**Kick-off: controller for the school rover kit**

A regional education authority is tendering for radio-driven rover kits for its school contest. Pupils build their own chassis. We supply the controller: a closed box that takes commands from a phone over Bluetooth and drives two wheel motors. We expect 500 a year.

**Given interfaces**
- Lessons use the Arduino Uno R3, 68.6 x 53.4 mm, programmed through its USB-B socket.
- The 12 V battery pack has a 5.5 x 2.1 mm barrel plug. The motors come with bare leads and draw 0.3 A each running, 1 A stalled.
- The chassis template has four M4 bolts on 73 x 91 mm, with 9 mm washers. Pupils drill by hand, so allow 0.3 mm error at each hole.
- Wheels stand on both sides, so cables and the power switch must be reached from behind.

**Targets**
- At most 95 mm wide, 125 mm long and 70 mm high, switch included and cables excluded. At most 250 g.
- 8 W continuous at 12 V. A stalled wheel must do no damage, and no outside surface may pass 75 °C in a 25 °C room.
- Control from 8 m, indoors.
- A hand leans on the top with 100 N. The car hits a wall nose first, with 50 N on the controller. Plugs are pushed home with up to 50 N.
- Pupils open it without tools, with less than 10 N, to see the electronics. It stays shut upside down.
- A teacher can see the radio's lamp and press its button with the box shut, and can change the radio without tools.
- School technicians can replace any board.

**Cost**
The tender is scored largely on price. Aim for €60 a unit with all electronics, and no more than €1,000 of one-off tooling. Processes and suppliers are open.

---

## What the brief fixes

8 W at 12 V is 0.67 A. I size for 0.8 A running: two motors at 0.3 A and up to 0.2 A for the boards. With both wheels stalled it is 2.2 A.

The Uno with its overhanging USB socket is 74.9 mm long. USB must face the rear, so the Uno lies lengthwise. That sets the inside length of the box at 78 mm. The inside width is 60 mm, which leaves room for the motor driver and the leads beside it.

## Choices weighed

| Question | Chosen | Rejected, and why |
|---|---|---|
| Board layout | Motor driver stacked over the Uno | Side by side: 53.4 + 43 = 96.4 mm, over 95 before any wall. End to end: 74.9 + 43 + 6 of walls + 16 of switch = 140 mm, over 125 |
| Box | Laser-cut 3 mm acrylic, cemented | Moulded: a €5,000 mould is €10 a unit in the first year and breaks the tooling limit. Bent aluminium: conducts near bare pins and would detune an antenna beside it |
| Driver | Bought L298N module, 2 A a channel | MOSFET bridges on our own board run cooler, but a burnt one costs the whole board |
| Radio | Outside, in a cradle on the front wall | Inside: lamp and button are hidden behind white walls |
| Wiring | A carrier shield plugged onto the Uno | Loose jumper wires: they pull out, and the plugs have nothing firm to push against |

## The stack sets the height

From the underside up: base 3, spacer 3, Uno 1.6, standoff 15, shield 1.6, spacer 3, driver board 1.6, heat sink 24. That is 52.8 mm. The lid's underside is at 58 mm, 5.2 mm above the sink. The top of the sink's guard takes 1.5 mm of that and ends 2.5 mm under the lid. The box is 61 mm high.

The 15 mm standoff is needed. One driver screw ends directly above the Uno's programming pins, with 2.7 mm between them. A 12 mm standoff would put the screw into the pins.

## Plugs push on the boards, not on the walls

All sockets are soldered to boards. The rear wall has openings for plugs and air, and of the electronics it carries only the toggle switch. The sockets stop 0.7 mm short of the wall, so the boards lift straight out.

A 50 N push on the motor plug acts 25 mm above the base and pulls the rear standoff's screw with 50 x 25.2 / 52.1 = 24 N. Shared equally, the push also bends each of three posts: 16.7 N x 19.6 mm / 2 = 163 N mm, which pries with 65 N over the standoff's 2.5 mm half-width. Together that is about 90 N, or 18 MPa in an M3 nylon screw (5.03 mm²). Whether nylon carries it isn't shown: tightening adds to the pull, nylon creeps, and the battery plug pushes 2.5 mm higher. The screw's rated load must be set against all that before release. Nylon gives before the acrylic crazes if someone overtightens.

The battery plug fits one place only. The Uno's own power jack sits behind 3 mm air slots, which a 5.5 mm plug can't pass.

## Heat and a stalled wheel

The L298N should lose about 1.6 W when running. With a 22 K/W sink that is 35 K above the box air; at about 40 °C inside, the sink is near 75 °C. Air enters through four low slots in the rear wall (136 mm²) and leaves through four in the lid (226 mm²). The sink stands mostly between the two left lid slots, 9 mm from the side wall.

One main fuse can't protect a single stalled motor: 1 + 0.3 + 0.2 = 1.5 A, below its 1.85 A hold current. Each motor therefore has its own resettable fuse, tripping at 0.92 A. I expect a cut-off in about half a minute, with the sink under 95 °C and the lid under 65 °C. That isn't shown yet: if the motor's 1 A is at a full 12 V, the L298N's drop of about 2 V leaves some 0.83 A, and part speed leaves less. The fuses must be chosen again for those currents at box temperature, or another cut-off added.

The sink is too hot to touch after a run, and the warning printed on the shield, which isn't drawn, won't stop a pupil's finger once the lid is off. A fixed guard therefore covers the sink and the L298N's metal tab, 1.2 mm clear of the sink. It is of PA12, which melts near 180 °C. Its slots are 3 mm wide and the gaps below it 4 mm high, which lets air through but no fingertip. The driver's two left screws hold its feet. A 100 N hand bends the lid by about 100 x 63³ / (48 x 3,000 x 182) = 1 mm, so a cold, evenly loaded lid stays clear of it. A warm lid on its narrow tabs bends more, which has yet to be calculated. The temperatures above don't count the guard, which slows the air.

## A radio that slides out upward

The HC-05 stands in a channel 17 mm wide and 8.5 mm deep, pins up. A strap crosses it from 37 to 47 mm above the underside. The button starts at 47.2 mm and the lamp at 48.8 mm, so the strap covers neither. The lamp shows through the radio's clear sleeve. The button is pressed through it with a pen, since the gap between strap and pins is under 7 mm. A foam pad, squeezed from 5 to 3.6 mm, holds the radio against the wall.

The radio's lead enters through a slot in the front wall and rides up it as the radio slides. A window at the top passes the plug.

In a 50 N crash the strap bends as a beam between rail centres 20 mm apart: 50 x 20 / 4 = 250 N mm on a 10 x 3 mm section, 17 MPa. Each rail passes 25 N to the front wall, 20 mm from its cemented edge: 500 N mm. At the wall's middle the openings leave 18.7 x 3 mm, so that is 18 MPa. Acrylic breaks near 70 MPa, but these are means: the load sits beside the tall slot, and the 1 mm corners and 0.4 mm reliefs raise the peak. That peak needs a sum before the wall is released.

## A lid without screws or hinge

The lid rests on the front wall and on three tabs in notches. Two low nibs on its left edge bow that side wall out by 0.15 mm, which clamps the lid. I estimate 3 to 8 N to lift it; it weighs about 0.2 N. If the side tabs alone carried the 100 N hand, the middle section would see 50 x 31.5 = 1,575 N mm over 80.7 x 3 mm, a mean of 13 MPa.

## The flange and hand-drilled bolts

The base is 86 x 104 mm, a 10 mm flange round the box. Its 6.8 mm holes leave each M4 bolt about 0.7 mm of travel outward. The washers clear the box corners by 0.45 mm. Both exceed the 0.3 mm drilling error.

## Pieces, materials and processes

| Piece | Material | Process | What the process asks |
|---|---|---|---|
| Base | Black acrylic, 3 mm | Laser, then drilled and countersunk | Corner reliefs in closed slots, against cracks |
| Two side walls, front and rear wall | White acrylic, 3 mm | Laser | Flat outlines; tabs with 0.3 mm play |
| Lid | Black acrylic, 3 mm | Laser, then nibs bevelled on a mill | Bevels reached from below |
| Two cradle rails, floor, strap | White acrylic, 3 mm | Laser | Same sheet as the walls |
| Carrier shield | FR4, 1.6 mm | Etched, drilled, printed, soldered | One flat board, 57 x 76 mm |
| Sink guard | White PA12, 1.5 mm, feet 1 mm | Laser-sintered | Walls of at least 1 mm; openings that let the powder out |

Bought: Uno, driver module, HC-05, toggle, plugs and sockets, pin headers, standoffs, spacers, screws, nuts, foam pad and rubber foot. The shield's fuses, diode and resistors are bought too, but aren't drawn. The foot props the Uno's fourth corner, whose hole has no room for a screw head.

## Leads

Supply, switch and motor leads are 0.35 mm²; control and radio leads are 0.08 mm². The driver's leads run out of its terminals and control plug and down into the shield. The radio's lead has a slack bight inside the box, which lets the radio rise 50 mm while plugged in. Pupils clamp their motor leads in a keyed four-pole plug.

## Assembly and repair

1. Cement the cradle to the front wall, then the walls into the base. Let the empty box cure for a day.
2. Set the guard over the sink, with its feet under the driver's two left screws. Build Uno, shield and driver into one stack and try it on the bench.
3. Stick in the rubber foot, put three screws in from below with a spacer on each, lower the stack onto them and tighten.
4. Fit the toggle from inside, then its washers and nut.
5. Pass the radio's plug through the window, slide the radio down and plug it in. Fit the motor plug, then the lid.

For repair, unbolt the box from the chassis and lift the lid, then remove the plugs, toggle nut and three base screws. The stack comes out whole.

## Check against the brief

| Target | Verdict |
|---|---|
| 95 x 125 x 70 mm | Met: 86 x 112 x 61, from cradle strap to toggle tip |
| 250 g | Estimated 178 to 203 g; to be weighed |
| 8 W at 12 V | Met for current: main fuse holds 1.85 A, each motor fuse 0.4 A at 50 °C, battery socket is rated 2.5 A. Heat in continuous running is to be tested |
| Stall; 75 °C outside | Estimated lid under 65 °C, the guard not counted; to be tested. Cut-off of a stalled motor not shown |
| 8 m control | To be tested |
| 100 N on top, 50 N at the nose, 50 N on plugs | Mean stresses 13, 18 and 18 MPa; peaks and screw preload to be added, then to be tested |
| Opens without tools under 10 N, stays shut | Estimated 3 to 8 N; to be tested |
| Lamp and button with box shut | Lamp met; button, pressed with a pen through the sleeve, to be tested |
| Radio changed without tools | To be tested: the lid comes off and a spare with its lead fitted plugs in, but one end of the plug has only about 7 mm for a fingertip before the motor leads; if that proves too tight, the socket or those leads must move |
| Boards replaceable | Met; a new driver needs a screwdriver and a small spanner, a new shield also needs its leads soldered |
| Cables and switch at the rear | Met |
| Bolts with 0.3 mm error | Met |
| €60 and €1,000 tooling | Not costed. Served by laser-cut sheet without moulds, bought boards and a lid without hardware; the sintered guard adds to the unit cost, but needs no mould. Quotes for 500 a year must settle both before we tender |

Weak spots still open:
- The cradle stands 1.5 mm ahead of the flange, so it can take the first knock; if the front wall's peak stress proves too high, the flange must reach past the cradle.
- The antenna is 7.5 mm from the shield's front edge, which may cost range; if 8 m isn't reached, the shield's copper must end farther back.
- The lid has no finger grip; a fingernail has to catch in an air slot, and pupils must try whether that is enough. If not, the lid needs a finger notch.
- A radio bought bare needs four wires soldered on, so we must supply spares with the lead fitted.

The heat is open too: the guard slows the air round the sink, which may then run hotter than estimated, and the guard itself grows warm. Before any box goes to a school, sink, lid and guard temperatures must be tested with it in place.

design.py (build123d, millimetres) builds the pieces and their assembly, and ends with product, the parts list, where each made piece names the folder of its shop programs. Its other words: bodies: what moves as one, the first standing still; joins: how the copies of a body hold; joints: a tree, each at 0 in the pose drawn; holds_by: the pair that keeps a setting, or hand, or load; cables: drawn only; order: each copy with the way it comes from, and how far; show: about six seconds of the product at work; comes_out: pulls right out; part_of: the larger machine; yearly: how many are made in a year; spec: the ratings, loads, sizes and flows of such a product; drives: what moves each axis. Part 1 of 2:

FILE: design.py
"""Cube controller of the rover kit: a cemented acrylic box on a flanged base, which holds
an Uno, a shield and an L298N motor driver, and carries a Bluetooth radio in a cradle on its front wall."""

import math

from build123d import *


UP = (Align.CENTER, Align.CENTER, Align.MIN)
DOWN = (Align.CENTER, Align.CENTER, Align.MAX)

# Box
SHEET = 3
INSIDE_W = 60
BOX_D = 84
BOX_H = 58  # above the base
TAB = 10
PLAY = 0.3  # of a tab in its slot and of a neck in its hole
RELIEF_R = 0.4  # in the corners of closed slots, against cracks
FRONT_TABS = (-15, 15)
REAR_TABS = (-15, 20)  # uneven, so that the wall goes in one way only
SIDE_TABS = (-28, 28)
BOX_W = INSIDE_W + 2 * SHEET
TOP_Z = SHEET + BOX_H
FRONT_Y, REAR_Y = -BOX_D / 2, BOX_D / 2

# Base
FLANGE = 10
BASE_R = 5
# Four M4 bolts hold it, heads up and nuts under the chassis. The chassis is drilled on 73 x 91, so that each bolt stands
# outboard in its hole, where its ISO 7089 washer bears all round and clears the box's corner by 0.45
BOLT_D = 6.8
BOLT_PITCH = (72, 90)
FLANGE_SLOT = (18, 4.5)
FLANGE_SLOT_PITCH = 95
SCREW_CLEAR = 3.4  # M3
SUNK_HEAD_D, COUNTERSINK_D = 5.6, 6  # sinks a DIN 963 M3 head just below the underside

# Lid
LID_SLOT = (15, 4)
LID_SLOT_PITCH = 38
NIB_R, NIB_PITCH = 6, 18  # two low nibs on the left edge bow that wall out, which clamps the lid against the other
NIB_BITE = 0.15  # the lid lifts at 3 to 8 N; the wall is drawn without its bow
NIB_BEVEL = 30  # degrees from upright, under each nib: it leads the lid in, which seats at under 20 N

# Cradle
CHANNEL_W = 17
CHANNEL_D = 8.5
RAIL_H = 45
RAIL_TABS = (9, 26)  # from the rail's foot
FLOOR_TAB = 6
STRAP_H = 10
STRAP_Z = 37
WINDOW, WINDOW_Z = (13, 6), 52  # passes the radio's plug, behind the radio
LEAD_SLOT_W, LEAD_SLOT_Z = 6, 22  # runs down from the window: the radio's lead rides in it as the radio slides
PAD_Z = 40  # foam behind the strap holds the radio to the wall
PAD = (10, 5, 3.9)  # 5 thick when free, so squeezed by 28 %; drawn nearly as fitted
RAIL_Z = TOP_Z - RAIL_H

# HC-05 radio: x across, y up from the antenna's end, z out from its back
PITCH = 2.54  # of all pin headers
PIN = 0.64
PIN_GRIP = 0.6  # a contact closes to this without its pin
PIN_HOLE = 1
PCB = 1.6
RADIO = (16, 37)
RADIO_GAP = 1.1  # behind it, for its lead, sleeve and pin tails
RADIO_HEADER_Y = 35
RADIO_PINS_X = [(n - 2.5) * PITCH for n in range(6)]  # key, 5 V, ground, transmit, receive, state
RADIO_PIN_RISE, RADIO_PIN_LENGTH = 4, 7
DAUGHTER = (13, 26.5, 0.8)
DAUGHTER_Y = 0.3
ANTENNA_Y, ANTENNA_H, ANTENNA_STEP, ANTENNA_TRACK = 2.3, 3.2, 1.35, 0.55
BUTTON_AT = (-5.5, 30.3)
SLEEVE_CROWNS = ((8, 3.7), (26, 3.7), (33.4, 5.3))  # y and height: it lies on the chips, then rises
SLEEVE_SIDE, SLEEVE_WALL = 3.2, 0.12
SLEEVE_BACK = 9  # the flat where it is shrunk over the lead
RADIO_LIFT = 30  # takes it clear of the strap
RADIO_Z = RAIL_Z + SHEET

# Arduino Uno R3, to its maker's drawing: x from the USB edge, y from the power jack's side
UNO = (68.6, 53.4)
UNO_HOLES = ((14.0, 2.5), (66.1, 7.6), (66.1, 35.5), (15.3, 50.7))  # the last has no room for a screw head
UNO_ROWS = 48.26
UNO_STRIPS = ((-1, 27.94, 8), (-1, 50.8, 6), (1, 18.8, 10), (1, 45.72, 8))  # side, first pin, pins
UNO_STRIP_H = 8.5
UNO_USB_Y, UNO_JACK_Y = 38.1, 7.7
UNO_REAR_Y = 32
SPACER_H = 3  # under the Uno, and under the driver
STANDOFF_H, STANDOFF_FLATS = 15, 5  # M3, between Uno and shield
BASE_SCREW_L, SHIELD_SCREW_L = 12, 6  # into the standoffs, from below and from above
UNO_Z = SHEET + SPACER_H
STANDOFFS = [(y - UNO[1] / 2, UNO_REAR_Y - x) for x, y in UNO_HOLES[:3]]
REST_AT = (22, 22)  # a rubber foot under the Uno's fourth corner

# Carrier shield: axes as the product's, z from its underside
SHIELD = (57, 76)  # guides the boards down between the walls
SHIELD_R = 2
SHIELD_NOTCH = (8, 3)  # in its front edge, for the radio's lead
SHIELD_Z = UNO_Z + PCB + STANDOFF_H
SHIELD_TOP = SHIELD_Z + PCB
BOARD_HOLE = 3.2  # M3
TAIL = 3  # of soldered pins, from the face that their part stands on
HEADER_PIN_L = 15
HEADER_PINS = [(side * UNO_ROWS / 2, UNO_REAR_Y - first - n * PITCH) for side, first, pins in UNO_STRIPS for n in range(pins)]
XH_PITCH, XH_OFFSET, XH_SEAT, XH_TOP, XH_CRIMP, XH_HOLE = 2.5, -0.5, 2.3, 9.8, 2.5, 1  # JST XH sockets and plugs
XH_PLAY = 0.2
RADIO_PLUG_AT, RADIO_POLES = (-9, -30), 4  # in the open bay before the driver, with room for a finger at each end

# Sockets at the shield's rear edge. They end short of the wall, so that the boards lift straight out
MOUTH_Y = 38.3
JACK, JACK_FRONT, JACK_AXIS = (9, 14.5, 11), 13.7, 6.5  # DC-005 socket for a 5.5 x 2.1 barrel plug
JACK_TABS = (((0, 0), 0), ((0, 6), 0), ((-4.7, 3), 90))  # place and turn: centre pin, sleeve, switch
JACK_TAB, JACK_SLOT = (2.4, 0.4, 3.5), (3, 1)
BATTERY_AT = (-19, MOUTH_Y - JACK_FRONT)
MOTOR_POLES, MOTOR_PITCH = 4, 3.81  # pluggable terminal block MC 1,5: socket, and plug with a screw clamp for each motor lead
MOTOR_SOCKET, MOTOR_FRONT, MOTOR_PLUG = (16.6, 9.2, 7.25), 8, (16, 9.3, 11.1)
MOTOR_NOSE, MOTOR_PLAY = 7, 0.2
MOTOR_PIN, MOTOR_PIN_GRIP, MOTOR_PIN_Z, MOTOR_HOLE = 0.8, 0.76, 4, 1.2
CLAMP, CLAMP_Y, CLAMP_Z = (2.8, 4, 4.6), MOTOR_FRONT + 5.5, 1
MOTOR_AT = (2, MOUTH_Y - MOTOR_FRONT)

# L298N driver module: heat sink toward +y, z from its underside
DRIVER = 43
DRIVER_AT = (0.5, -2.5)  # turned so that its sink stands 5.2 under the lid between the two left vents, away from all leads
DRIVER_HOLE_PITCH, DRIVER_SCREW_L = 37, 10
DRIVER_Z = SHIELD_TOP + SPACER_H
DRIVER_HOLES = [(DRIVER_AT[0] + x * DRIVER_HOLE_PITCH / 2, DRIVER_AT[1] + y * DRIVER_HOLE_PITCH / 2) for y in (-1, 1) for x in (-1, 1)]
BRIDGE_Y = 12.5  # where the L298N meets its heat sink
BRIDGE_W, BRIDGE_TAB, BRIDGE_SCREW_Z = 20, 1.6, 18
SINK_W, SINK_L, SINK_H = 23, 16, 24
GUARD_GAP, GUARD_WALL = 1.2, 1.5  # round the sink, which is too hot to touch
GUARD_FOOT = 1  # under two driver screws, which still pass right through their nuts
GUARD_RISE = 4  # lets air in below, and clears the L298N's legs
GUARD_SLOT, GUARD_PITCH = (3, 8), (5, 10)  # too narrow for a fingertip
TERMINAL_PITCH, TERMINAL_FRONT, TERMINAL_MOUTH_Z = 5, 4, 3.4
SUPPLY_TERMINAL_X, MOTOR_TERMINAL_Y = -7.5, -7
CONTROL_AT, CONTROL_PINS = (8, -18.5), 6  # enable A, inputs 1 to 4, enable B
CONTROL_PLUG_H = 14

# Rear wall: it carries only the toggle, and plugs pass through it; places are x and z
USB_OPENING = (13, 12)  # passes the body of a USB-B plug
OPENING_Z = UNO_Z + PCB + 5.5
BATTERY_OPENING = 12.5  # passes the body of a 5.5 x 2.1 barrel plug
MOTOR_OPENING = (17, 12)  # close round the motor plug, which leans on its edge if it is knocked
VENT, VENT_X, VENT_PITCH, VENTS = (12, 3), -13, 6, 4  # air comes in here and leaves by the lid; no plug passes them to the Uno's own jack
TOGGLE_AT, TOGGLE_BUSH, TOGGLE_DEPTH, TOGGLE_LUG = (12, 45), 6, 9.7, 4.7  # miniature toggle, M6 bush
TOGGLE_PIVOT, TOGGLE_REACH, TOGGLE_THROW = 6.9, 11.1, 25  # its lever stands 10.5 out of the bush
TOGGLE_TAB, TOGGLE_TAB_HOLE = 6.4, 2.4  # the tab of its washer, above the bush, keeps it from turning
WASHER = 0.5
LUG_L, LUG_T = 4.2, 0.8  # its solder lugs


def row(middle, count, pitch):
    """Evenly spaced places, lowest first."""
    return [middle + (n - (count - 1) / 2) * pitch for n in range(count)]


# Leads, and the holes in the shield that they are soldered into
POWER_WIRE, SIGNAL_WIRE = 1.4, 0.9  # 0.35 and 0.08 mm2
POWER_BEND, SIGNAL_BEND = 4.5, 3
LEAD_HOLE = 1
PANEL_Y = REAR_Y - SHEET
LUG_Y = PANEL_Y - TOGGLE_DEPTH - LUG_L
RIM_X = DRIVER_AT[0] + DRIVER / 2 + POWER_BEND
TOGGLE_HOLES = [(x, LUG_Y - POWER_BEND) for x in row(-8.5, 2, 4)]  # from the main fuse, and switched
SUPPLY_HOLES = [(RIM_X, DRIVER_AT[1] + y) for y in row(SUPPLY_TERMINAL_X, 3, TERMINAL_PITCH)[:2]]  # plus and minus
CONTROL_HOLES = [(RIM_X, DRIVER_AT[1] + y) for y in row(CONTROL_AT[0], CONTROL_PINS, PITCH)]
OUTPUT_HOLES = [(DRIVER_AT[0] + x, DRIVER_AT[1] + side * (DRIVER / 2 + POWER_BEND))
                for side in (-1, 1) for x in row(-MOTOR_TERMINAL_Y, 2, TERMINAL_PITCH)]  # outputs 1, 2, 4 and 3


# Acrylic plates, each lying flat as it is cut

def tab_slot(length):
    """The slot for a tab of that length, along x; the reliefs in its corners lie under the mating plate."""
    with BuildSketch() as slot:
        Rectangle(length + PLAY, SHEET + PLAY)
        with GridLocations(0, SHEET + PLAY - 2 * RELIEF_R, 1, 2):
            SlotCenterToCenter(length + PLAY, 2 * RELIEF_R)
    return slot.sketch


def wall_outline(width, height, tabs, notch):
    """A wall that stands on y = 0, with tabs below it and, if asked, a notch for the lid."""
    with BuildSketch() as outline:
        Rectangle(width, height, align=(Align.CENTER, Align.MIN))
        with Locations(*[(x, -SHEET / 2) for x in tabs]):
            Rectangle(TAB, SHEET)
        if notch:
            with Locations((0, height - SHEET / 2)):
                Rectangle(TAB + PLAY, SHEET, mode=Mode.SUBTRACT)
    return outline.sketch


def make_base_blank():
    """The base as it leaves the laser."""
    slot = tab_slot(TAB)
    end_y, side_x = (BOX_D - SHEET) / 2, (BOX_W - SHEET) / 2
    with BuildPart() as blank:
        with BuildSketch():
            RectangleRounded(BOX_W + 2 * FLANGE, BOX_D + 2 * FLANGE, BASE_R)
            with GridLocations(*BOLT_PITCH, 2, 2):
                Circle(BOLT_D / 2, mode=Mode.SUBTRACT)
            with GridLocations(0, FLANGE_SLOT_PITCH, 1, 2):
                SlotOverall(*FLANGE_SLOT, mode=Mode.SUBTRACT)
            with Locations(*[(x, -end_y) for x in FRONT_TABS], *[(x, end_y) for x in REAR_TABS]):
                add(slot, mode=Mode.SUBTRACT)
            with Locations(*[(x, y) for x in (-side_x, side_x) for y in SIDE_TABS]):
                add(slot, rotation=90, mode=Mode.SUBTRACT)
        extrude(amount=SHEET)
    return blank.part


def make_base():
    blank = make_base_blank()
    with BuildPart() as base:
        add(blank)
        with Locations(*[Location((x, y, 0), (180, 0, 0)) for x, y in STANDOFFS]):
            CounterSinkHole(SCREW_CLEAR / 2, COUNTERSINK_D / 2, counter_sink_angle=90)
    return base.part


def make_side_wall():
    outline = wall_outline(BOX_D, BOX_H, SIDE_TABS, notch=True)
    with BuildPart() as wall:
        extrude(outline, amount=SHEET)
    return wall.part


def make_front_wall():
    outline = wall_outline(INSIDE_W, BOX_H - SHEET, FRONT_TABS, notch=False)
    rail_slot, floor_slot = tab_slot(TAB), tab_slot(FLOOR_TAB)
    rail_x = (CHANNEL_W + SHEET) / 2
    with BuildPart() as wall:
        with BuildSketch():
            add(outline)
            with Locations(*[(x, RAIL_Z - SHEET + y) for x in (-rail_x, rail_x) for y in RAIL_TABS]):
                add(rail_slot, rotation=90, mode=Mode.SUBTRACT)
            with Locations((0, RAIL_Z - SHEET / 2)):
                add(floor_slot, mode=Mode.SUBTRACT)
            with Locations((0, WINDOW_Z - SHEET)):
                RectangleRounded(*WINDOW, 1, mode=Mode.SUBTRACT)
                RectangleRounded(LEAD_SLOT_W, WINDOW_Z - LEAD_SLOT_Z, 1, align=(Align.CENTER, Align.MAX), mode=Mode.SUBTRACT)
        extrude(amount=SHEET)
    return wall.part


def make_rear_wall():
    outline = wall_outline(INSIDE_W, BOX_H, REAR_TABS, notch=True)
    with BuildPart() as wall:
        with BuildSketch():
            add(outline)
            with Locations((UNO_USB_Y - UNO[1] / 2, OPENING_Z - SHEET)):
                RectangleRounded(*USB_OPENING, 1, mode=Mode.SUBTRACT)
            with Locations((VENT_X, OPENING_Z - SHEET)), GridLocations(VENT_PITCH, 0, VENTS, 1):
                SlotOverall(*VENT, rotation=90, mode=Mode.SUBTRACT)
            with Locations((BATTERY_AT[0], SHIELD_TOP + JACK_AXIS - SHEET)):
                Circle(BATTERY_OPENING / 2, mode=Mode.SUBTRACT)
            with Locations((MOTOR_AT[0], SHIELD_TOP + MOTOR_PLUG[2] / 2 - SHEET)):
                RectangleRounded(*MOTOR_OPENING, 1, mode=Mode.SUBTRACT)
            with Locations((TOGGLE_AT[0], TOGGLE_AT[1] - SHEET)):
                Circle((TOGGLE_BUSH + PLAY) / 2, mode=Mode.SUBTRACT)
            with Locations((TOGGLE_AT[0], TOGGLE_AT[1] + TOGGLE_TAB - SHEET)):
                Circle(TOGGLE_TAB_HOLE / 2, mode=Mode.SUBTRACT)
        extrude(amount=SHEET)
    return wall.part


def make_lid_blank():
    with BuildPart() as lid:
        with BuildSketch():
            with Locations((PLAY / 2, -SHEET / 2)):
                Rectangle(INSIDE_W - PLAY, BOX_D - SHEET - PLAY)
            Rectangle(BOX_W, TAB)
            Rectangle(TAB, BOX_D / 2, align=(Align.CENTER, Align.MIN))
            with Locations((NIB_R - NIB_BITE - INSIDE_W / 2, 0)), GridLocations(0, NIB_PITCH, 1, 2):
                Circle(NIB_R)
            with GridLocations(LID_SLOT_PITCH, LID_SLOT_PITCH, 2, 2):
                SlotOverall(*LID_SLOT, rotation=90, mode=Mode.SUBTRACT)
        extrude(amount=SHEET)
    return lid.part


def make_lid():
    """It lies on the front wall and between the other three."""
    blank, edge_x = make_lid_blank(), PLAY - INSIDE_W / 2
    run = SHEET * math.tan(math.radians(NIB_BEVEL))
    with BuildPart() as lid:
        add(blank)
        with BuildSketch(*[Plane.XZ.offset(y) for y in row(0, 2, NIB_PITCH)]):
            Polygon((edge_x, 0), (edge_x - run, SHEET), (edge_x - run, 0), align=None)
        extrude(amount=NIB_R / 2, both=True, mode=Mode.SUBTRACT)
    return lid.part


def make_cradle_rail():
    with BuildPart() as rail:
        with BuildSketch():
            Rectangle(CHANNEL_D, RAIL_H, align=(Align.MAX, Align.MIN))
            with Locations(*[(SHEET / 2, y) for y in RAIL_TABS]):
                Rectangle(SHEET, TAB)
        extrude(amount=SHEET)
    return rail.part


def make_cradle_floor():
    with BuildPart() as floor:
        with BuildSketch():
            Rectangle(CHANNEL_W, CHANNEL_D, align=(Align.CENTER, Align.MAX))
            Rectangle(FLOOR_TAB, SHEET, align=(Align.CENTER, Align.MIN))
        extrude(amount=SHEET)
    return floor.part


def make_cradle_strap():
    with BuildPart() as strap:
        with BuildSketch():
            Rectangle(CHANNEL_W + 2 * SHEET, STRAP_H, align=(Align.CENTER, Align.MIN))
        extrude(amount=SHEET)
    return strap.part


def make_cradle_pad():
    with BuildPart() as pad:
        Box(*PAD, align=DOWN)
    return pad.part


# Carrier shield and its connectors

def make_carrier_shield():
    with BuildPart() as shield:
        with BuildSketch():
            RectangleRounded(*SHIELD, SHIELD_R)
            with Locations((0, -SHIELD[1] / 2)):
                RectangleRounded(SHIELD_NOTCH[0], 2 * SHIELD_NOTCH[1], 1, mode=Mode.SUBTRACT)
            with Locations(*HEADER_PINS):  # Arduino R3 shield pattern
                Circle(PIN_HOLE / 2, mode=Mode.SUBTRACT)
            with Locations(*STANDOFFS, *DRIVER_HOLES):
                Circle(BOARD_HOLE / 2, mode=Mode.SUBTRACT)
            with Locations(RADIO_PLUG_AT), GridLocations(XH_PITCH, 0, RADIO_POLES, 1):
                Circle(XH_HOLE / 2, mode=Mode.SUBTRACT)
            with Locations(MOTOR_AT), GridLocations(MOTOR_PITCH, 0, MOTOR_POLES, 1):
                Circle(MOTOR_HOLE / 2, mode=Mode.SUBTRACT)
            for at, turn in JACK_TABS:
                with Locations(BATTERY_AT), Locations(at):
                    SlotOverall(*JACK_SLOT, rotation=turn, mode=Mode.SUBTRACT)
            with Locations(*TOGGLE_HOLES, *SUPPLY_HOLES, *CONTROL_HOLES, *OUTPUT_HOLES):
                Circle(LEAD_HOLE / 2, mode=Mode.SUBTRACT)
        extrude(amount=PCB)
    return shield.part


def make_header_bars():
    with BuildPart() as bars:
        with BuildSketch():
            for side, first, pins in UNO_STRIPS:
                with Locations((side * UNO_ROWS / 2, UNO_REAR_Y - first - (pins - 1) * PITCH / 2)):
                    Rectangle(PITCH, pins * PITCH)
            with Locations(*HEADER_PINS):
                Rectangle(PIN, PIN, mode=Mode.SUBTRACT)
        extrude(amount=-PITCH)
    return bars.part


def make_header_pin():
    with BuildPart() as pin:
        with Locations((0, 0, TAIL)):
            Box(PIN, PIN, HEADER_PIN_L, align=DOWN)
        chamfer(pin.faces().filter_by(Axis.Z).edges(), 0.15)
    return pin.part


def xh_shank(play):
    """Section of the JST XH plug where it enters its socket, with its two keys."""
    with BuildSketch(Plane.XY.offset(XH_SEAT)) as shank:
        with Locations((0, XH_OFFSET)):
            Rectangle(RADIO_POLES * XH_PITCH + 0.7 + play, 4.1 + play)
        with Locations((0, XH_OFFSET - 2.1)), GridLocations((RADIO_POLES - 1) * XH_PITCH, 0, 2, 1):
            Rectangle(1 + play, 1.5 + play)
    return shank.sketch


def make_radio_socket():
    room = xh_shank(XH_PLAY)
    with BuildPart() as socket:
        with Locations((0, XH_OFFSET)):
            Box(RADIO_POLES * XH_PITCH + 2.4, 5.75, 7, align=UP)
        extrude(room, amount=XH_TOP, mode=Mode.SUBTRACT)
        with Locations((0, 0, -TAIL)), GridLocations(XH_PITCH, 0, RADIO_POLES, 1):
            Box(PIN, PIN, TAIL + 6, align=UP)
    return socket.part


def make_radio_plug():
    shank = xh_shank(0)
    with BuildPart() as plug:
        extrude(shank, amount=XH_TOP - XH_SEAT)
        with Locations((0, XH_OFFSET, XH_TOP)):  # the rim that fingers pull on
            Box(RADIO_POLES * XH_PITCH + 2.3, 4.1, 1, align=DOWN)
        with Locations((0, 0, XH_TOP)), GridLocations(XH_PITCH, 0, RADIO_POLES, 1):
            Box(1.6, 2, XH_CRIMP, align=DOWN, mode=Mode.SUBTRACT)
            Box(PIN_GRIP, PIN_GRIP, XH_TOP, align=DOWN, mode=Mode.SUBTRACT)
    return plug.part


def make_battery_socket():
    """Its mouth faces +y."""
    width, length, height = JACK
    with BuildPart() as socket:
        with Locations((0, JACK_FRONT, 0)):
            Box(width, 3.5, height, align=(Align.CENTER, Align.MAX, Align.MIN))
            Box(width, length, JACK_AXIS, align=(Align.CENTER, Align.MAX, Align.MIN))
        with Locations(Location((0, JACK_FRONT, JACK_AXIS), (90, 0, 0))):
            Cylinder(4, length, align=UP)
            Cylinder(6.4 / 2, 9.5, align=UP, mode=Mode.SUBTRACT)  # 5.5 x 2.1 barrel plug
            with Locations((0, 0, 1)):  # centre pin, plus
                Cylinder(1, 9.5, align=UP)
        for at, turn in JACK_TABS:
            with Locations(Location(at, turn)):
                Box(*JACK_TAB, align=DOWN)
        with Locations(Location(*JACK_TABS[-1])):  # the switch's tab runs up the side
            Box(*JACK_TAB, align=UP)
    return socket.part


def motor_nose(play):
    """Section of the motor plug where it enters its socket; the scallops below key it."""
    with BuildSketch(Plane.XZ.offset(-MOTOR_FRONT)) as nose:
        with Locations((0, 4.3)):
            Rectangle(15 + play, 4 + play)
        with Locations((0, 2.5)), GridLocations(MOTOR_PITCH, 0, MOTOR_POLES, 1):
            Circle((3 + play) / 2)
    return nose.sketch


def make_motor_socket():
    """Its mouth faces +y."""
    room = motor_nose(MOTOR_PLAY)
    with BuildPart() as socket:
        with Locations((0, MOTOR_FRONT, 0)):
            Box(*MOTOR_SOCKET, align=(Align.CENTER, Align.MAX, Align.MIN))
        extrude(room, amount=MOTOR_NOSE + MOTOR_PLAY, dir=(0, -1, 0), mode=Mode.SUBTRACT)
        with GridLocations(MOTOR_PITCH, 0, MOTOR_POLES, 1):
            Box(MOTOR_PIN, MOTOR_PIN, TAIL, align=DOWN)
            with Locations((0, 0, MOTOR_PIN_Z)):
                Box(MOTOR_PIN, MOTOR_NOSE, MOTOR_PIN, align=(Align.CENTER, Align.MIN, Align.CENTER))
    return socket.part


def make_motor_plug():
    nose = motor_nose(0)
    with BuildPart() as plug:
        with Locations((0, MOTOR_FRONT, 0)):
            Box(*MOTOR_PLUG, align=(Align.CENTER, Align.MIN, Align.MIN))
        chamfer(plug.edges().filter_by(Axis.X).group_by(Axis.Z)[-1], 1.2)
        extrude(nose, amount=MOTOR_NOSE, dir=(0, -1, 0))
        with GridLocations(MOTOR_PITCH, 0, MOTOR_POLES, 1):
            with Locations((0, 0, MOTOR_PIN_Z)):
                Box(MOTOR_PIN_GRIP, MOTOR_FRONT, MOTOR_PIN_GRIP, align=(Align.CENTER, Align.MIN, Align.CENTER), mode=Mode.SUBTRACT)
            with Locations((0, CLAMP_Y - CLAMP[1] / 2, CLAMP_Z)):  # way in for a lead
                Box(CLAMP[0], MOTOR_PLUG[1], CLAMP[2], align=(Align.CENTER, Align.MIN, Align.MIN), mode=Mode.SUBTRACT)
            with Locations((0, CLAMP_Y, CLAMP_Z + CLAMP[2])):  # well of its screw
                Cylinder(1.35, MOTOR_PLUG[2], align=UP, mode=Mode.SUBTRACT)
    return plug.part


def make_motor_plug_clamps():
    with BuildPart() as clamps:
        with Locations((0, CLAMP_Y, CLAMP_Z)), GridLocations(MOTOR_PITCH, 0, MOTOR_POLES, 1):
            Box(*CLAMP, align=UP)
            with Locations((0, 0, CLAMP[2] / 2)):
                Box(1.9, CLAMP[1], 3, mode=Mode.SUBTRACT)
            with Locations((0, 0, CLAMP[2])):  # its screw
                Cylinder(1.3, 4.4, align=UP)
                with Locations((0, 0, 4.4)):
                    Box(3, 0.5, 1.2, mode=Mode.SUBTRACT)
    return clamps.part


# The driver module and its components

def terminal_places():
    """Each pole of the three screw terminals; its mouth faces its own -y."""
    inset = DRIVER / 2 - TERMINAL_FRONT
    supply = [Location((x, -inset, PCB)) for x in row(SUPPLY_TERMINAL_X, 3, TERMINAL_PITCH)]
    return supply + [Location((side * inset, y, PCB), (0, 0, side * 90)) for side in (-1, 1) for y in row(MOTOR_TERMINAL_Y, 2, TERMINAL_PITCH)]


def make_driver_board():
    with BuildPart() as board:
        with BuildSketch():
            RectangleRounded(DRIVER, DRIVER, 0.5)
            with GridLocations(DRIVER_HOLE_PITCH, DRIVER_HOLE_PITCH, 2, 2):
                Circle(BOARD_HOLE / 2, mode=Mode.SUBTRACT)
        extrude(amount=PCB)
    return board.part


def make_driver_heat_sink():
    with BuildPart() as sink:
        with BuildSketch(Plane.XY.offset(PCB)):
            with Locations((0, BRIDGE_Y)):
                Rectangle(SINK_W, 2, align=(Align.CENTER, Align.MIN))
                Rectangle(6, 3.5, align=(Align.CENTER, Align.MIN))
                with Locations(*[(side * x, 0) for side in (-1, 1) for x in (2.8, 7.2, SINK_W / 2 - 0.5)]):
                    Rectangle(1, DRIVER / 2 - BRIDGE_Y, align=(Align.CENTER, Align.MIN))
                with GridLocations(SINK_W - 1, 0, 2, 1):
                    Rectangle(1, 7, align=(Align.CENTER, Align.MAX))
        extrude(amount=SINK_H)
    return sink.part


def make_driver_chips():
    with BuildPart() as chips:
        with Locations((0, BRIDGE_Y - BRIDGE_TAB, PCB + 4)):  # L298N
            Box(BRIDGE_W, 3.4, 10.5, align=(Align.CENTER, Align.MAX, Align.MIN))
        with Locations((0, 7.6, PCB)), GridLocations(34, 3.7, 2, 4):  # flyback diodes
            Box(4.3, 2.6, 2.1, align=UP)
        with Locations((7.4, -2.9, PCB)):  # 5 V regulator
            Box(6.1, 6.5, 2.3, align=UP)
        with Locations((-9.5, -11, PCB)):  # its jumper
            Box(2 * PITCH, PITCH, 8.5, align=UP)
        with Locations((*CONTROL_AT, PCB)):
            Box(CONTROL_PINS * PITCH, PITCH, PITCH, align=UP)
    return chips.part


def make_driver_leads():
    """The L298N's tab, screw and fifteen legs, and the control pins."""
    root, knee, leg = 2.45, 2, 0.5
    with BuildPart() as leads:
        with Locations((0, BRIDGE_Y, PCB + 4)):
            Box(BRIDGE_W, BRIDGE_TAB, 17, align=(Align.CENTER, Align.MAX, Align.MIN))
        chamfer(leads.edges().filter_by(Axis.Y).group_by(Axis.Z)[-1], 2.5)
        with Locations(Location((0, BRIDGE_Y - BRIDGE_TAB, PCB + BRIDGE_SCREW_Z), (90, 0, 0))):
            Cylinder(2.7, 2, align=UP)
        for n, x in enumerate(row(0, 15, PITCH / 2)):
            reach = 4.2 if n % 2 else 9.3
            with BuildSketch(Plane((x, BRIDGE_Y, PCB), x_dir=(0, -1, 0), z_dir=(-1, 0, 0))):
                Polygon((root, 4), (root, knee), (reach, knee), (reach, 0), (reach + leg, 0), (reach + leg, knee + leg), (root + leg, knee + leg), (root + leg, 4), align=None)
            extrude(amount=0.35, both=True)
        with Locations((*CONTROL_AT, PCB + PITCH)), GridLocations(PITCH, 0, CONTROL_PINS, 1):
            Box(PIN, PIN, 6, align=UP)
    return leads.part


def make_driver_capacitors():
    with BuildPart() as cans:
        with Locations((-6.3, -3.8, PCB), (8.3, -11, PCB)):  # 220 uF
            Cylinder(4, 10, align=UP)
        fillet(cans.edges().group_by(Axis.Z)[-1], 0.4)
    return cans.part


def make_driver_led():
    with BuildPart() as led:
        with Locations((0.2, -11.5, PCB)):
            Box(1.25, 2, 0.8, align=UP)
    return led.part


def make_driver_terminals():
    with BuildPart() as pole:
        with BuildSketch(Plane.YZ):
            Polygon((-TERMINAL_FRONT, 0), (3.6, 0), (3.6, 6.4), (3.2, 10), (1.4 - TERMINAL_FRONT, 10), (-TERMINAL_FRONT, 6.4), align=None)
        extrude(amount=TERMINAL_PITCH / 2, both=True)
        with Locations((0, -TERMINAL_FRONT, 1.2)):
            Box(3.8, TERMINAL_FRONT + 2.4, 5.2, align=(Align.CENTER, Align.MIN, Align.MIN), mode=Mode.SUBTRACT)
        with Locations((0, 0, 6)):
            Cylinder(1.85, 4, align=UP, mode=Mode.SUBTRACT)
    with BuildPart() as terminals:
        with Locations(*terminal_places()):
            add(pole.part)
    return terminals.part


def make_driver_clamps():
    with BuildPart() as pole:
        with Locations((0, 0, 1.2)):
            Box(3.8, 4.8, 5.2, align=UP)
        with Locations((0, 0, 2)):
            Box(2.4, 6, 3.2, align=UP, mode=Mode.SUBTRACT)
        with Locations((0, 0, 6.4)):  # its screw
            Cylinder(1.8, 2.4, align=UP)
        with Locations((0, 0, 8.8)):
            Box(4, 0.6, 1.6, mode=Mode.SUBTRACT)
    with BuildPart() as clamps:
        with Locations(*terminal_places()):
            add(pole.part)
    return clamps.part


def make_control_plug():
    with BuildPart() as plug:
        with Locations((*CONTROL_AT, PCB + PITCH)):
            Box(CONTROL_PINS * PITCH, PITCH, CONTROL_PLUG_H, align=UP)
            with Locations((0, 0, CONTROL_PLUG_H)), GridLocations(PITCH, 0, CONTROL_PINS, 1):
                Box(1.7, 1.7, XH_CRIMP, align=DOWN, mode=Mode.SUBTRACT)
                Box(PIN_GRIP, PIN_GRIP, CONTROL_PLUG_H, align=DOWN, mode=Mode.SUBTRACT)
    return plug.part


def make_sink_guard():
    """It keeps fingers off the heat sink and the L298N's tab, and stands on the driver's board."""
    middle = (DRIVER - SINK_L) / 2
    width, length, height = SINK_W + 2 * GUARD_GAP, SINK_L + 2 * GUARD_GAP, SINK_H + GUARD_GAP
    outer_w, outer_l = width + 2 * GUARD_WALL, length + 2 * GUARD_WALL
    slot_w, slot_l = GUARD_SLOT
    with BuildPart() as guard:
        with Locations((0, middle, PCB)):
            Box(outer_w, outer_l, height + GUARD_WALL, align=UP)
        with Locations((0, DRIVER_HOLE_PITCH / 2, PCB)):  # feet
            Box(DRIVER, 6, GUARD_FOOT, align=UP)
            with GridLocations(DRIVER_HOLE_PITCH, 0, 2, 1):
                Cylinder(SCREW_CLEAR / 2, GUARD_FOOT, align=UP, mode=Mode.SUBTRACT)
        with Locations((0, middle, PCB)):
            Box(width, length, height, align=UP, mode=Mode.SUBTRACT)
            Box(width, outer_l, GUARD_RISE, align=UP, mode=Mode.SUBTRACT)
            with Locations((0, 0, height)), GridLocations(*GUARD_PITCH, 5, 2):
                Box(slot_w, slot_l, GUARD_WALL, align=UP, mode=Mode.SUBTRACT)
            with Locations(*[(0, 0, z) for z in row(15, 2, GUARD_PITCH[1])]):
                with GridLocations(GUARD_PITCH[0], 0, 5, 1):
                    Box(slot_w, outer_l, slot_l, mode=Mode.SUBTRACT)
                with GridLocations(0, GUARD_PITCH[0], 1, 3):
                    Box(outer_w, slot_w, slot_l, mode=Mode.SUBTRACT)
    return guard.part


# The Uno and its components, z from its underside

def make_uno_board():
    length, width = UNO
    with BuildPart() as board:
        with BuildSketch():
            Polygon((0, 0), (66, 0), (66, 2.5), (length, 5.1), (length, 37.8), (66, 40.4), (66, 51.9), (64.5, width), (0, width), align=None)
            with Locations(*UNO_HOLES):
                Circle(BOARD_HOLE / 2, mode=Mode.SUBTRACT)
        extrude(amount=PCB)
    return board.part


def make_uno_sockets():
    with BuildPart() as sockets:
        for side, first, pins in UNO_STRIPS:
            with Locations((first + (pins - 1) * PITCH / 2, (UNO[1] + side * UNO_ROWS) / 2, PCB)):
                Box(pins * PITCH, 2.5, UNO_STRIP_H, align=UP)
                with Locations((0, 0, UNO_STRIP_H)), GridLocations(PITCH, 0, pins, 1):
                    Box(PIN_GRIP, PIN_GRIP, 6.5, align=DOWN, mode=Mode.SUBTRACT)
        with Locations((64.9, 27.9, PCB), Location((18.2, 45.5, PCB), (0, 0, 90))):  # programming headers
            Box(2 * PITCH, 3 * PITCH, PITCH, align=UP)
            with GridLocations(PITCH, PITCH, 2, 3):
                Box(PIN, PIN, PITCH + 6, align=UP)
    return sockets.part


def make_uno_chips():
    with BuildPart() as chips:
        with Locations((46.4, 16.4, PCB)):  # ATmega328P in its socket
            Box(35.6, 10, 4, align=UP)
            Box(34.6, 7, 7.5, align=UP)
            with Locations((0, 0, 4)), GridLocations(PITCH, 7.62, 14, 2):
                Box(1.3, 0.7, 2, align=UP)
        for x, y, size in ((19.9, 34.5, (5, 5, 1)), (7.6, 17.5, (3.5, 6.5, 1.6)), (22, 2.6, (4.4, 2.6, 2)), (19.6, 20.8, (3, 3, 1)), (3.6, 26.8, (3.2, 4.5, 1))):
            with Locations((x, y, PCB)):  # USB bridge, regulator, diode, comparator, fuse
                Box(*size, align=UP)
    return chips.part


def make_uno_cans():
    with BuildPart() as cans:
        with Locations((18.4, 9, PCB), (25.4, 9, PCB)):  # capacitors
            Cylinder(3.15, 5.6, align=UP)
        with BuildSketch(Plane.XY.offset(PCB)):  # crystal
            with Locations((18.8, 26.2)):
                SlotOverall(11, 4.4)
        extrude(amount=3.5)
        with Locations((6.3, 49.5, PCB)):  # reset button
            Box(6, 6, 2.5, align=UP)
            Cylinder(1.6, 3.5, align=UP)
    return cans.part


def make_uno_usb_socket():
    with BuildPart() as socket:
        with Locations((-6.3, UNO_USB_Y, PCB)):
            Box(16.3, 12, 10.9, align=(Align.MIN, Align.CENTER, Align.MIN))
        with BuildSketch(Plane.YZ.offset(-6.3)) as mouth:  # USB-B
            with Locations((UNO_USB_Y, PCB + 5.5)):
                Rectangle(8.45, 7.8)
                chamfer(mouth.vertices().group_by(Axis.Y)[-1], 1.4)
                Rectangle(5.6, 3.2, mode=Mode.SUBTRACT)
        extrude(amount=9, mode=Mode.SUBTRACT)
    return socket.part


def make_uno_power_jack():
    with BuildPart() as jack:
        with Locations(Plane.YZ.offset(-1.9)):
            with Locations((UNO_JACK_Y, PCB)):
                Box(9, 11, 3.5, align=(Align.CENTER, Align.MIN, Align.MIN))
                Box(9, 6.5, 13, align=(Align.CENTER, Align.MIN, Align.MIN))
            with Locations((UNO_JACK_Y, PCB + 6.5)):
                Cylinder(4, 13, align=UP)
                Cylinder(3.15, 10, align=UP, mode=Mode.SUBTRACT)  # 5.5 x 2.1 barrel plug
                Cylinder(1, 10, align=UP)
    return jack.part


# The radio and its components

def make_radio_carrier():
    with BuildPart() as carrier:
        with BuildSketch():
            Rectangle(*RADIO, align=(Align.CENTER, Align.MIN))
            with Locations(*[(x, RADIO_HEADER_Y) for x in RADIO_PINS_X]):
                Circle(PIN_HOLE / 2, mode=Mode.SUBTRACT)
        extrude(amount=PCB)
    return carrier.part


def castellations():
    """Places of the half holes by which the daughterboard is soldered down."""
    width, length, _ = DAUGHTER
    sides = [(side * width / 2, DAUGHTER_Y + 7.3 + 1.5 * n) for side in (-1, 1) for n in range(13)]
    return sides + [((n - 3.5) * 1.5, DAUGHTER_Y + length) for n in range(8)]


def make_radio_daughterboard():
    with BuildPart() as board:
        with Locations((0, DAUGHTER_Y, PCB)):
            Box(*DAUGHTER, align=(Align.CENTER, Align.MIN, Align.MIN))
        with Locations(*castellations()):
            Box(0.8, 0.8, 6, mode=Mode.SUBTRACT)
    return board.part


def make_radio_antenna():
    """The meander, and the plated pads of the daughterboard."""
    legs = [(n - 4) * ANTENNA_STEP for n in range(9)]
    with BuildPart() as antenna:
        with BuildSketch(Plane.XY.offset(PCB + DAUGHTER[2])):
            with Locations(*[(x, ANTENNA_Y + ANTENNA_H / 2) for x in legs]):
                Rectangle(ANTENNA_TRACK, ANTENNA_H)
            with Locations(*[(x + ANTENNA_STEP / 2, ANTENNA_Y + n % 2 * ANTENNA_H) for n, x in enumerate(legs[:-1])]):
                Rectangle(ANTENNA_STEP + ANTENNA_TRACK, ANTENNA_TRACK)
            with Locations((legs[0], ANTENNA_Y + ANTENNA_H)):  # feed
                Rectangle(ANTENNA_TRACK, 2, align=(Align.CENTER, Align.MIN))
            with Locations((legs[-1] - ANTENNA_TRACK / 2, ANTENNA_Y)):  # open end
                Rectangle(1.2, ANTENNA_TRACK, align=(Align.MIN, Align.CENTER))
        extrude(amount=0.08)
        with Locations(*[(x, y, PCB) for x, y in castellations()]):
            Box(0.8, 0.8, DAUGHTER[2], align=UP)
    return antenna.part


def make_radio_chips():
    with BuildPart() as chips:
        for x, y, size in ((-0.5, 22.2, (8.4, 6.2, 1)), (-1, 14, (8, 8, 1))):  # memory, Bluetooth chip
            with Locations((x, y, PCB + DAUGHTER[2])):
                Box(*size, align=UP)
        for x, y, size in ((-1, 31.2, (3, 1.6, 1.1)), (3.8, 31.8, (2.7, 1.6, 1)), (3.3, 29.3, (2, 1.2, 0.6))):  # regulator, diode, resistor
            with Locations((x, y, PCB)):
                Box(*size, align=UP)
        with Locations((*BUTTON_AT, PCB + 1.2)):  # the set-up button's key
            Cylinder(0.9, 0.5, align=UP)
    return chips.part


def make_radio_solder():
    """The joints that hold the daughterboard down, its crystal, and the tinned chip resistors and capacitors."""
    width, length, thickness = DAUGHTER
    with BuildPart() as solder:
        with Locations(*[(math.copysign(width / 2 + 0.85, x), y, PCB) for x, y in castellations() if abs(x) == width / 2]):
            Box(0.9, 0.8, 0.4, align=UP)
        with Locations((0, DAUGHTER_Y + length + 1.2, PCB)), GridLocations(1.5, 0, 4, 1):
            Box(0.8, 1.6, 0.6, align=UP)
        with Locations((1.5, 31.2, PCB)):
            Box(0.8, 1.6, 0.8, align=UP)
        with Locations((4.6, 13, PCB + thickness)):
            Box(2.5, 3.2, 0.7, align=UP)
        with Locations(*[(4.9, y, PCB + thickness) for y in row(21.5, 4, 2)], *[(x, 8.8, PCB + thickness) for x in row(-1, 4, 2.2)]):
            Box(1, 0.5, 0.4, align=UP)
    return solder.part


def make_radio_button():
    with BuildPart() as button:
        with Locations((*BUTTON_AT, PCB)):
            Box(3.2, 4.2, 1.2, align=UP)
    return button.part


def make_radio_led():
    with BuildPart() as led:
        with Locations((6.6, 30.8, PCB)):
            Box(1.25, 2, 0.8, align=UP)
    return led.part


def make_radio_header():
    with BuildPart() as header:
        with BuildSketch(Plane.XY.offset(PCB)):
            with Locations(*[(x, RADIO_HEADER_Y) for x in RADIO_PINS_X]):
                Rectangle(PITCH, PITCH - 1)
                Rectangle(PITCH - 0.8, PITCH)
                Rectangle(PIN, PIN, mode=Mode.SUBTRACT)
        extrude(amount=PITCH)
    return header.part


def make_radio_pins():
    tail = RADIO_GAP - 0.1
    with BuildPart() as pins:
        with Locations(*[(x, RADIO_HEADER_Y, -tail) for x in RADIO_PINS_X]):
            Box(PIN, PIN, tail + PCB + RADIO_PIN_RISE, align=UP)
        with Locations(*[(x, RADIO_HEADER_Y - PIN / 2, PCB + RADIO_PIN_RISE) for x in RADIO_PINS_X]):
            Box(PIN, RADIO_PIN_LENGTH + PIN / 2, PIN, align=(Align.CENTER, Align.MIN, Align.CENTER))
        fillet(pins.edges().filter_by(Axis.X).group_by(Axis.Y)[0].group_by(Axis.Z)[-1], 0.6)
        chamfer(pins.faces().group_by(Axis.Y)[-1].edges(), 0.15)
    return pins.part


def make_radio_sleeve():
    """Clear shrink sleeve, which arches higher toward the header; its back grips the lead and bears on the wall."""
    with BuildPart() as sleeve:
        for wall, mode in ((SLEEVE_WALL, Mode.ADD), (0, Mode.SUBTRACT)):
            half, side, back = RADIO[0] / 2 + wall, SLEEVE_SIDE + wall, SLEEVE_WALL - RADIO_GAP - wall
            for y, crown in SLEEVE_CROWNS:
                with BuildSketch(Plane.XZ.offset(-y)):
                    with BuildLine():
                        Polyline((-half, side), (-half, -wall), (-SLEEVE_BACK / 2, back), (SLEEVE_BACK / 2, back), (half, -wall), (half, side))
                        ThreePointArc((half, side), (0, crown + wall), (-half, side))
                    make_face()
            loft(ruled=True, mode=mode)
    return sleeve.part


# The toggle: z = 0 is the rear wall's inner face, +z leads out of the box

def hexagon(thread, flats, height, z=0):
    """A nut or standoff, tapped through."""
    with BuildPart() as nut:
        with BuildSketch(Plane.XY.offset(z)):
            RegularPolygon(flats / 2, 6, major_radius=False)
            Circle(thread / 2, mode=Mode.SUBTRACT)
        extrude(amount=height)
    return nut.part


def lock_washer(neck, outside, z):
    """Its inner teeth are drawn pressed flat"""
    with BuildPart() as washer:
        with BuildSketch(Plane.XY.offset(z)):
            Circle(outside / 2)
            Circle(neck / 2 + 0.1, mode=Mode.SUBTRACT)
            with PolarLocations(neck / 2, 8):
                Rectangle(1.6, 1, mode=Mode.SUBTRACT)
        extrude(amount=WASHER)
    return washer.part


def make_toggle_case():
    with BuildPart() as case:
        Box(13.2, 7.9, TOGGLE_DEPTH, align=DOWN)
        chamfer(case.edges().group_by(Axis.Z)[0], 0.5)
    return case.part


def make_toggle_bush():
    with BuildPart() as bush:
        Cylinder(TOGGLE_BUSH / 2, 9, align=UP)
        chamfer(bush.edges().group_by(Axis.Z)[-1], 0.4)
        with Locations((0, 0, TOGGLE_PIVOT - 2.4)):
            Cylinder(2.2, 9, align=UP, mode=Mode.SUBTRACT)
        with Locations((TOGGLE_BUSH / 2, 0, 0.5)):  # keyway
            Box(1, 1, 9, align=UP, mode=Mode.SUBTRACT)
    return bush.part


def make_toggle_lug():
    with BuildPart() as lug:
        with Locations((0, 0, -TOGGLE_DEPTH)):
            Box(LUG_T, 2, LUG_L, align=DOWN)
    return lug.part


def make_toggle_lever():
    with BuildPart() as lever:
        with Locations(Location((0, 0, TOGGLE_PIVOT), (0, -TOGGLE_THROW / 2, 0))):
            Sphere(2.15)
            Cone(1, 1.45, TOGGLE_REACH, align=UP)
            with Locations((0, 0, TOGGLE_REACH)):
                Sphere(1.5)
    return lever.part


def make_toggle_tab_washer():
    with BuildPart() as washer:
        with BuildSketch(Plane.XY.offset(SHEET)):
            Circle(12 / 2)
            Circle(TOGGLE_BUSH / 2 + 0.05, mode=Mode.SUBTRACT)
            with Locations((TOGGLE_BUSH / 2 - 0.4, 0)):  # its key runs on into the tab
                Rectangle(TOGGLE_TAB - TOGGLE_BUSH / 2 + 0.4, 0.8, align=(Align.MIN, Align.CENTER))
        extrude(amount=WASHER)
        with Locations((TOGGLE_TAB, 0, SHEET + WASHER)):
            Box(WASHER, 2, 2.5, align=DOWN)
    return washer.part


def make_toggle_lock_washer():
    return lock_washer(TOGGLE_BUSH, 10, SHEET + WASHER)


def make_toggle_nut():
    return hexagon(TOGGLE_BUSH, 8, 2, SHEET + 2 * WASHER)


# Fasteners

def make_spacer():
    """The three lips in its bore, which keep it on its screw, are left out"""
    with BuildPart() as spacer:
        Cylinder(6 / 2, SPACER_H, align=UP)
        Hole(BOARD_HOLE / 2)
    return spacer.part


def make_rest():
    with BuildPart() as rest:
        Cone(6.7 / 2, 8 / 2, SPACER_H, align=DOWN)
    return rest.part


def make_standoff():
    return hexagon(3, STANDOFF_FLATS, STANDOFF_H)


def make_base_screw():
    """DIN 963 M3 in nylon, which gives before the acrylic crazes."""
    with BuildPart() as screw:
        Cylinder(3 / 2, BASE_SCREW_L, align=DOWN)
        Cone(3 / 2, SUNK_HEAD_D / 2, (SUNK_HEAD_D - 3) / 2, align=DOWN)
        Box(SUNK_HEAD_D, 0.8, 0.7, align=DOWN, mode=Mode.SUBTRACT)
    return screw.part


def pan_screw(length):
    """ISO 7045 M3."""
    with BuildPart() as screw:
        Cylinder(5.6 / 2, 2.4, align=UP)
        fillet(screw.edges().group_by(Axis.Z)[-1], 1.2)
        Cylinder(3 / 2, length, align=DOWN)
        with Locations((0, 0, 2.4)), PolarLocations(0, 2, angular_range=180):
            Box(3, 0.7, 1.5, align=DOWN, mode=Mode.SUBTRACT)
    return screw.part


def make_shield_screw():
    return pan_screw(SHIELD_SCREW_L)


def make_driver_screw():
    """The standoffs keep its tip 2.7 above the Uno's bare programming pins."""
    return pan_screw(DRIVER_SCREW_L)


def make_driver_nut():
    return hexagon(3, 5.5, 2.4)

# Places

UPRIGHT, LENGTHWISE, INVERTED = (90, 0, 0), (90, 90, 0), (180, 0, 0)
RADIO_PLACE = Location((0, FRONT_Y - RADIO_GAP, RADIO_Z), UPRIGHT)
UNO_PLACE = Location((-UNO[1] / 2, UNO_REAR_Y, UNO_Z), (0, 0, -90))
SHIELD_PLACE = Location((0, 0, SHIELD_Z))
DRIVER_PLACE = Location((*DRIVER_AT, DRIVER_Z), (0, 0, 90))
RADIO_PLUG_PLACE = Location((*RADIO_PLUG_AT, SHIELD_TOP))
BATTERY_PLACE = Location((*BATTERY_AT, SHIELD_TOP))
MOTOR_PLACE = Location((*MOTOR_AT, SHIELD_TOP))
TOGGLE_PLACE = Location((TOGGLE_AT[0], PANEL_Y, TOGGLE_AT[1]), (-90, 0, -90))
SCREW_SINK = (COUNTERSINK_D - SUNK_HEAD_D) / 2

if __name__ == "__main__":
    side_wall, cradle_rail = make_side_wall(), make_cradle_rail()
    header_pin, lug = make_header_pin(), make_toggle_lug()
    spacer, base_screw, standoff, shield_screw = make_spacer(), make_base_screw(), make_standoff(), make_shield_screw()
    driver_screw, nut = make_driver_screw(), make_driver_nut()
    assembly = Compound(children=[
        Location((0, 0, 0)) * make_base(),  # Base-1
        Location((-BOX_W / 2, 0, SHEET), LENGTHWISE) * side_wall,  # Side wall-1
        Location((INSIDE_W / 2, 0, SHEET), LENGTHWISE) * side_wall,  # Side wall-2
        Location((0, FRONT_Y + SHEET, SHEET), UPRIGHT) * make_front_wall(),  # Front wall-1
        Location((0, REAR_Y, SHEET), UPRIGHT) * make_rear_wall(),  # Rear wall-1
        Location((0, 0, TOP_Z - SHEET)) * make_lid(),  # Lid-1
        Location((-CHANNEL_W / 2 - SHEET, FRONT_Y, RAIL_Z), LENGTHWISE) * cradle_rail,  # Cradle rail-1
        Location((CHANNEL_W / 2, FRONT_Y, RAIL_Z), LENGTHWISE) * cradle_rail,  # Cradle rail-2
        Location((0, FRONT_Y, RAIL_Z)) * make_cradle_floor(),  # Cradle floor-1
        Location((0, FRONT_Y - CHANNEL_D, STRAP_Z), UPRIGHT) * make_cradle_strap(),  # Cradle strap-1
        Location((0, FRONT_Y - CHANNEL_D, PAD_Z), UPRIGHT) * make_cradle_pad(),  # Cradle pad-1
        RADIO_PLACE * make_radio_carrier(),  # Radio carrier-1
        RADIO_PLACE * make_radio_daughterboard(),  # Radio daughterboard-1
        RADIO_PLACE * make_radio_antenna(),  # Radio antenna-1
        RADIO_PLACE * make_radio_chips(),  # Radio chips-1
        RADIO_PLACE * make_radio_solder(),  # Radio solder-1
        RADIO_PLACE * make_radio_button(),  # Radio button-1
        RADIO_PLACE * make_radio_led(),  # Radio LED-1
        RADIO_PLACE * make_radio_header(),  # Radio header-1
        RADIO_PLACE * make_radio_pins(),  # Radio pins-1
        RADIO_PLACE * make_radio_sleeve(),  # Radio sleeve-1
        *[Location((x, y, SCREW_SINK), INVERTED) * base_screw for x, y in STANDOFFS],  # Base screw
        *[Location((x, y, z)) * spacer for z, holes in ((SHEET, STANDOFFS), (SHIELD_TOP, DRIVER_HOLES)) for x, y in holes],  # Spacer
        Location((*REST_AT, SHEET), INVERTED) * make_rest(),  # Rest-1
        UNO_PLACE * make_uno_board(),  # Uno board-1
        UNO_PLACE * make_uno_sockets(),  # Uno sockets-1
        UNO_PLACE * make_uno_chips(),  # Uno chips-1
        UNO_PLACE * make_uno_cans(),  # Uno cans-1
        UNO_PLACE * make_uno_usb_socket(),  # Uno USB socket-1
        UNO_PLACE * make_uno_power_jack(),  # Uno power jack-1
        *[Location((x, y, UNO_Z + PCB)) * standoff for x, y in STANDOFFS],  # Standoff
        SHIELD_PLACE * make_carrier_shield(),  # Carrier shield-1
        SHIELD_PLACE * make_header_bars(),  # Header bars-1
        *[SHIELD_PLACE * Location(at) * header_pin for at in HEADER_PINS],  # Header pin
        RADIO_PLUG_PLACE * make_radio_socket(),  # Radio socket-1
        RADIO_PLUG_PLACE * make_radio_plug(),  # Radio plug-1
        BATTERY_PLACE * make_battery_socket(),  # Battery socket-1
        MOTOR_PLACE * make_motor_socket(),  # Motor socket-1
        MOTOR_PLACE * make_motor_plug(),  # Motor plug-1
        MOTOR_PLACE * make_motor_plug_clamps(),  # Motor plug clamps-1
        DRIVER_PLACE * make_driver_board(),  # Driver board-1
        DRIVER_PLACE * make_driver_heat_sink(),  # Driver heat sink-1
        DRIVER_PLACE * make_driver_chips(),  # Driver chips-1
        DRIVER_PLACE * make_driver_leads(),  # Driver leads-1
        DRIVER_PLACE * make_driver_capacitors(),  # Driver capacitors-1
        DRIVER_PLACE * make_driver_led(),  # Driver LED-1
        DRIVER_PLACE * make_driver_terminals(),  # Driver terminals-1
        DRIVER_PLACE * make_driver_clamps(),  # Driver clamps-1
        DRIVER_PLACE * make_control_plug(),  # Control plug-1
        DRIVER_PLACE * make_sink_guard(),  # Sink guard-1
        *[Location((x, y, DRIVER_Z + PCB + (GUARD_FOOT if x < 0 else 0))) * driver_screw for x, y in DRIVER_HOLES],  # Driver screw
        *[Location((x, y, SHIELD_Z), INVERTED) * nut for x, y in DRIVER_HOLES],  # Driver nut
        *[Location((x, y, SHIELD_TOP)) * shield_screw for x, y in STANDOFFS],  # Shield screw
        TOGGLE_PLACE * make_toggle_case(),  # Toggle case-1
        TOGGLE_PLACE * make_toggle_bush(),  # Toggle bush-1
        *[TOGGLE_PLACE * Location((x, 0, 0)) * lug for x in (-TOGGLE_LUG, 0)],  # Toggle lug
        TOGGLE_PLACE * make_toggle_lever(),  # Toggle lever-1
        TOGGLE_PLACE * make_toggle_tab_washer(),  # Toggle tab washer-1
        TOGGLE_PLACE * make_toggle_lock_washer(),  # Toggle lock washer-1
        TOGGLE_PLACE * make_toggle_nut(),  # Toggle nut-1
    ])


# Leads, as points with their headings

RIGHT, LEFT, REARWARD, FORWARD, UPWARD, DOWNWARD = (1, 0, 0), (-1, 0, 0), (0, 1, 0), (0, -1, 0), (0, 0, 1), (0, 0, -1)
PLUG_TOP = SHIELD_TOP + XH_TOP
MOUTH_Z = DRIVER_Z + PCB + TERMINAL_MOUTH_Z
BIGHT_Z = 49  # the radio's lead rises to here, which lets the radio lift 50 while it is plugged in


def lead(diameter, colour, *stretches):
    """Each stretch is a body and the points that move with it."""
    return {"d": diameter, "finish": f"{colour} plastic", "through": [[body, *point] for body, way in stretches for point in way]}


def toggle_lead(pole):
    """From a lug of the toggle, along the driver's rear edge, down into the shield; it is long enough to take the toggle out of its hole."""
    x, z = TOGGLE_AT[0], TOGGLE_AT[1] - pole * TOGGLE_LUG
    hole_x, y = TOGGLE_HOLES[pole]
    return lead(POWER_WIRE, "red", ("box", [
        ((x, LUG_Y, z), FORWARD), ((x - POWER_BEND, y, z), LEFT), ((hole_x + POWER_BEND, y, z), LEFT),
        ((hole_x, y, z - POWER_BEND), DOWNWARD), ((hole_x, y, SHIELD_TOP), DOWNWARD)]))


def terminal_lead(colour, hole, outward):
    """Out of a screw terminal of the driver, and down into the shield."""
    clamp, mouth = ([at - depth * way for at, way in zip(hole, outward)] for depth in (POWER_BEND + TERMINAL_FRONT, POWER_BEND))
    return lead(POWER_WIRE, colour, ("box", [
        ((*clamp, MOUTH_Z), outward), ((*mouth, MOUTH_Z), outward), ((*hole, MOUTH_Z - POWER_BEND), DOWNWARD), ((*hole, SHIELD_TOP), DOWNWARD)]))


def control_lead(colour, hole):
    """From the plug on the driver's control pins, in an arch, down into the shield."""
    x, y, z = DRIVER_AT[0] - CONTROL_AT[1], hole[1], DRIVER_Z + PCB + PITCH + CONTROL_PLUG_H
    arch = (RIM_X - x) / 2
    return lead(SIGNAL_WIRE, colour, ("box", [
        ((x, y, z - XH_CRIMP), UPWARD), ((x, y, z), UPWARD), ((x + arch, y, z + arch), RIGHT), ((*hole, z), DOWNWARD), ((*hole, SHIELD_TOP), DOWNWARD)]))


def radio_lead(colour, pole):
    """Wrapped round a pin's tail and soldered, it lies down the radio's back under the sleeve, which takes any pull.
    Below the sleeve it turns in through the front wall's slot, and runs in a bight to the radio's plug."""
    tail_x, slot_x = RADIO_PINS_X[pole + 1], row(0, RADIO_POLES, SIGNAL_WIRE + 0.1)[pole]
    plug_x, plug_y = row(RADIO_PLUG_AT[0], RADIO_POLES, XH_PITCH)[pole], RADIO_PLUG_AT[1]
    back_y, turn_z = FRONT_Y - RADIO_GAP + SIGNAL_WIRE / 2 + 0.05, RADIO_Z + SLEEVE_CROWNS[0][0]
    rise_y = back_y + 2 * SIGNAL_BEND
    arch = (plug_y - rise_y) / 2
    on_radio = [((tail_x, back_y, RADIO_Z + RADIO_HEADER_Y), DOWNWARD), ((tail_x, back_y, STRAP_Z), DOWNWARD),
                ((slot_x, back_y, turn_z), DOWNWARD), ((slot_x, back_y + SIGNAL_BEND, turn_z - SIGNAL_BEND), REARWARD)]
    in_box = [((slot_x, rise_y, turn_z), UPWARD), ((plug_x, rise_y, BIGHT_Z), UPWARD), ((plug_x, rise_y + arch, BIGHT_Z + arch), REARWARD),
              ((plug_x, plug_y, BIGHT_Z), DOWNWARD), ((plug_x, plug_y, PLUG_TOP - XH_CRIMP), DOWNWARD)]
    return lead(SIGNAL_WIRE, colour, ("radio", on_radio), ("box", in_box))


RADIO_UNIT = "HC-05 Bluetooth serial module, 3.6 to 6 V, 50 mA"
UNO_UNIT = "Arduino Uno R3 microcontroller board, 7 to 12 V"
DRIVER_UNIT = "L298N dual H-bridge motor driver module, 43 x 43 x 27, 5 to 35 V, 2 A a channel"
HEADER_UNIT = "pin header set for an Arduino R3 shield, 10 + 8 + 8 + 6 pins 15 long, 2.54 mm pitch, 3 A"
TOGGLE_UNIT = "miniature toggle switch M6, on-off, standard lever 10.5, 6 A 125 V"
MOTOR_PLUG_UNIT = "pluggable terminal block, plug MC 1,5/4-ST-3,81, 4 poles, 160 V 8 A"


def plate(folder, colour):
    return {"folder": folder, "material": "acrylic", "finish": f"{colour} plastic"}


def bought(name, material, finish, grams, *threads):
    return {"bought": name, "material": material, "finish": finish, "grams": grams, **({"threads": threads} if threads else {})}


def thread(male, d, pitch, start, end):
    return {"male": male, "d": d, "pitch": pitch, "from": [0, 0, start], "to": [0, 0, end]}


def patched_screw(length, grams):
    """A dry patch locks it, since liquid thread lock would crack the acrylic."""
    return bought(f"pan head screw ISO 7045 M3 x {length} with nylon locking patch", "steel", "zinc steel", grams, thread(True, 3, 0.5, -length, 0))


def copies(piece, count):
    return [f"{piece}-{n + 1}" for n in range(count)]


RADIO_PARTS = [f"Radio {part}-1" for part in ("carrier", "daughterboard", "antenna", "chips", "solder", "button", "LED", "header", "pins", "sleeve")]
UNO_PARTS = [f"Uno {part}-1" for part in ("board", "sockets", "chips", "cans", "USB socket", "power jack")]
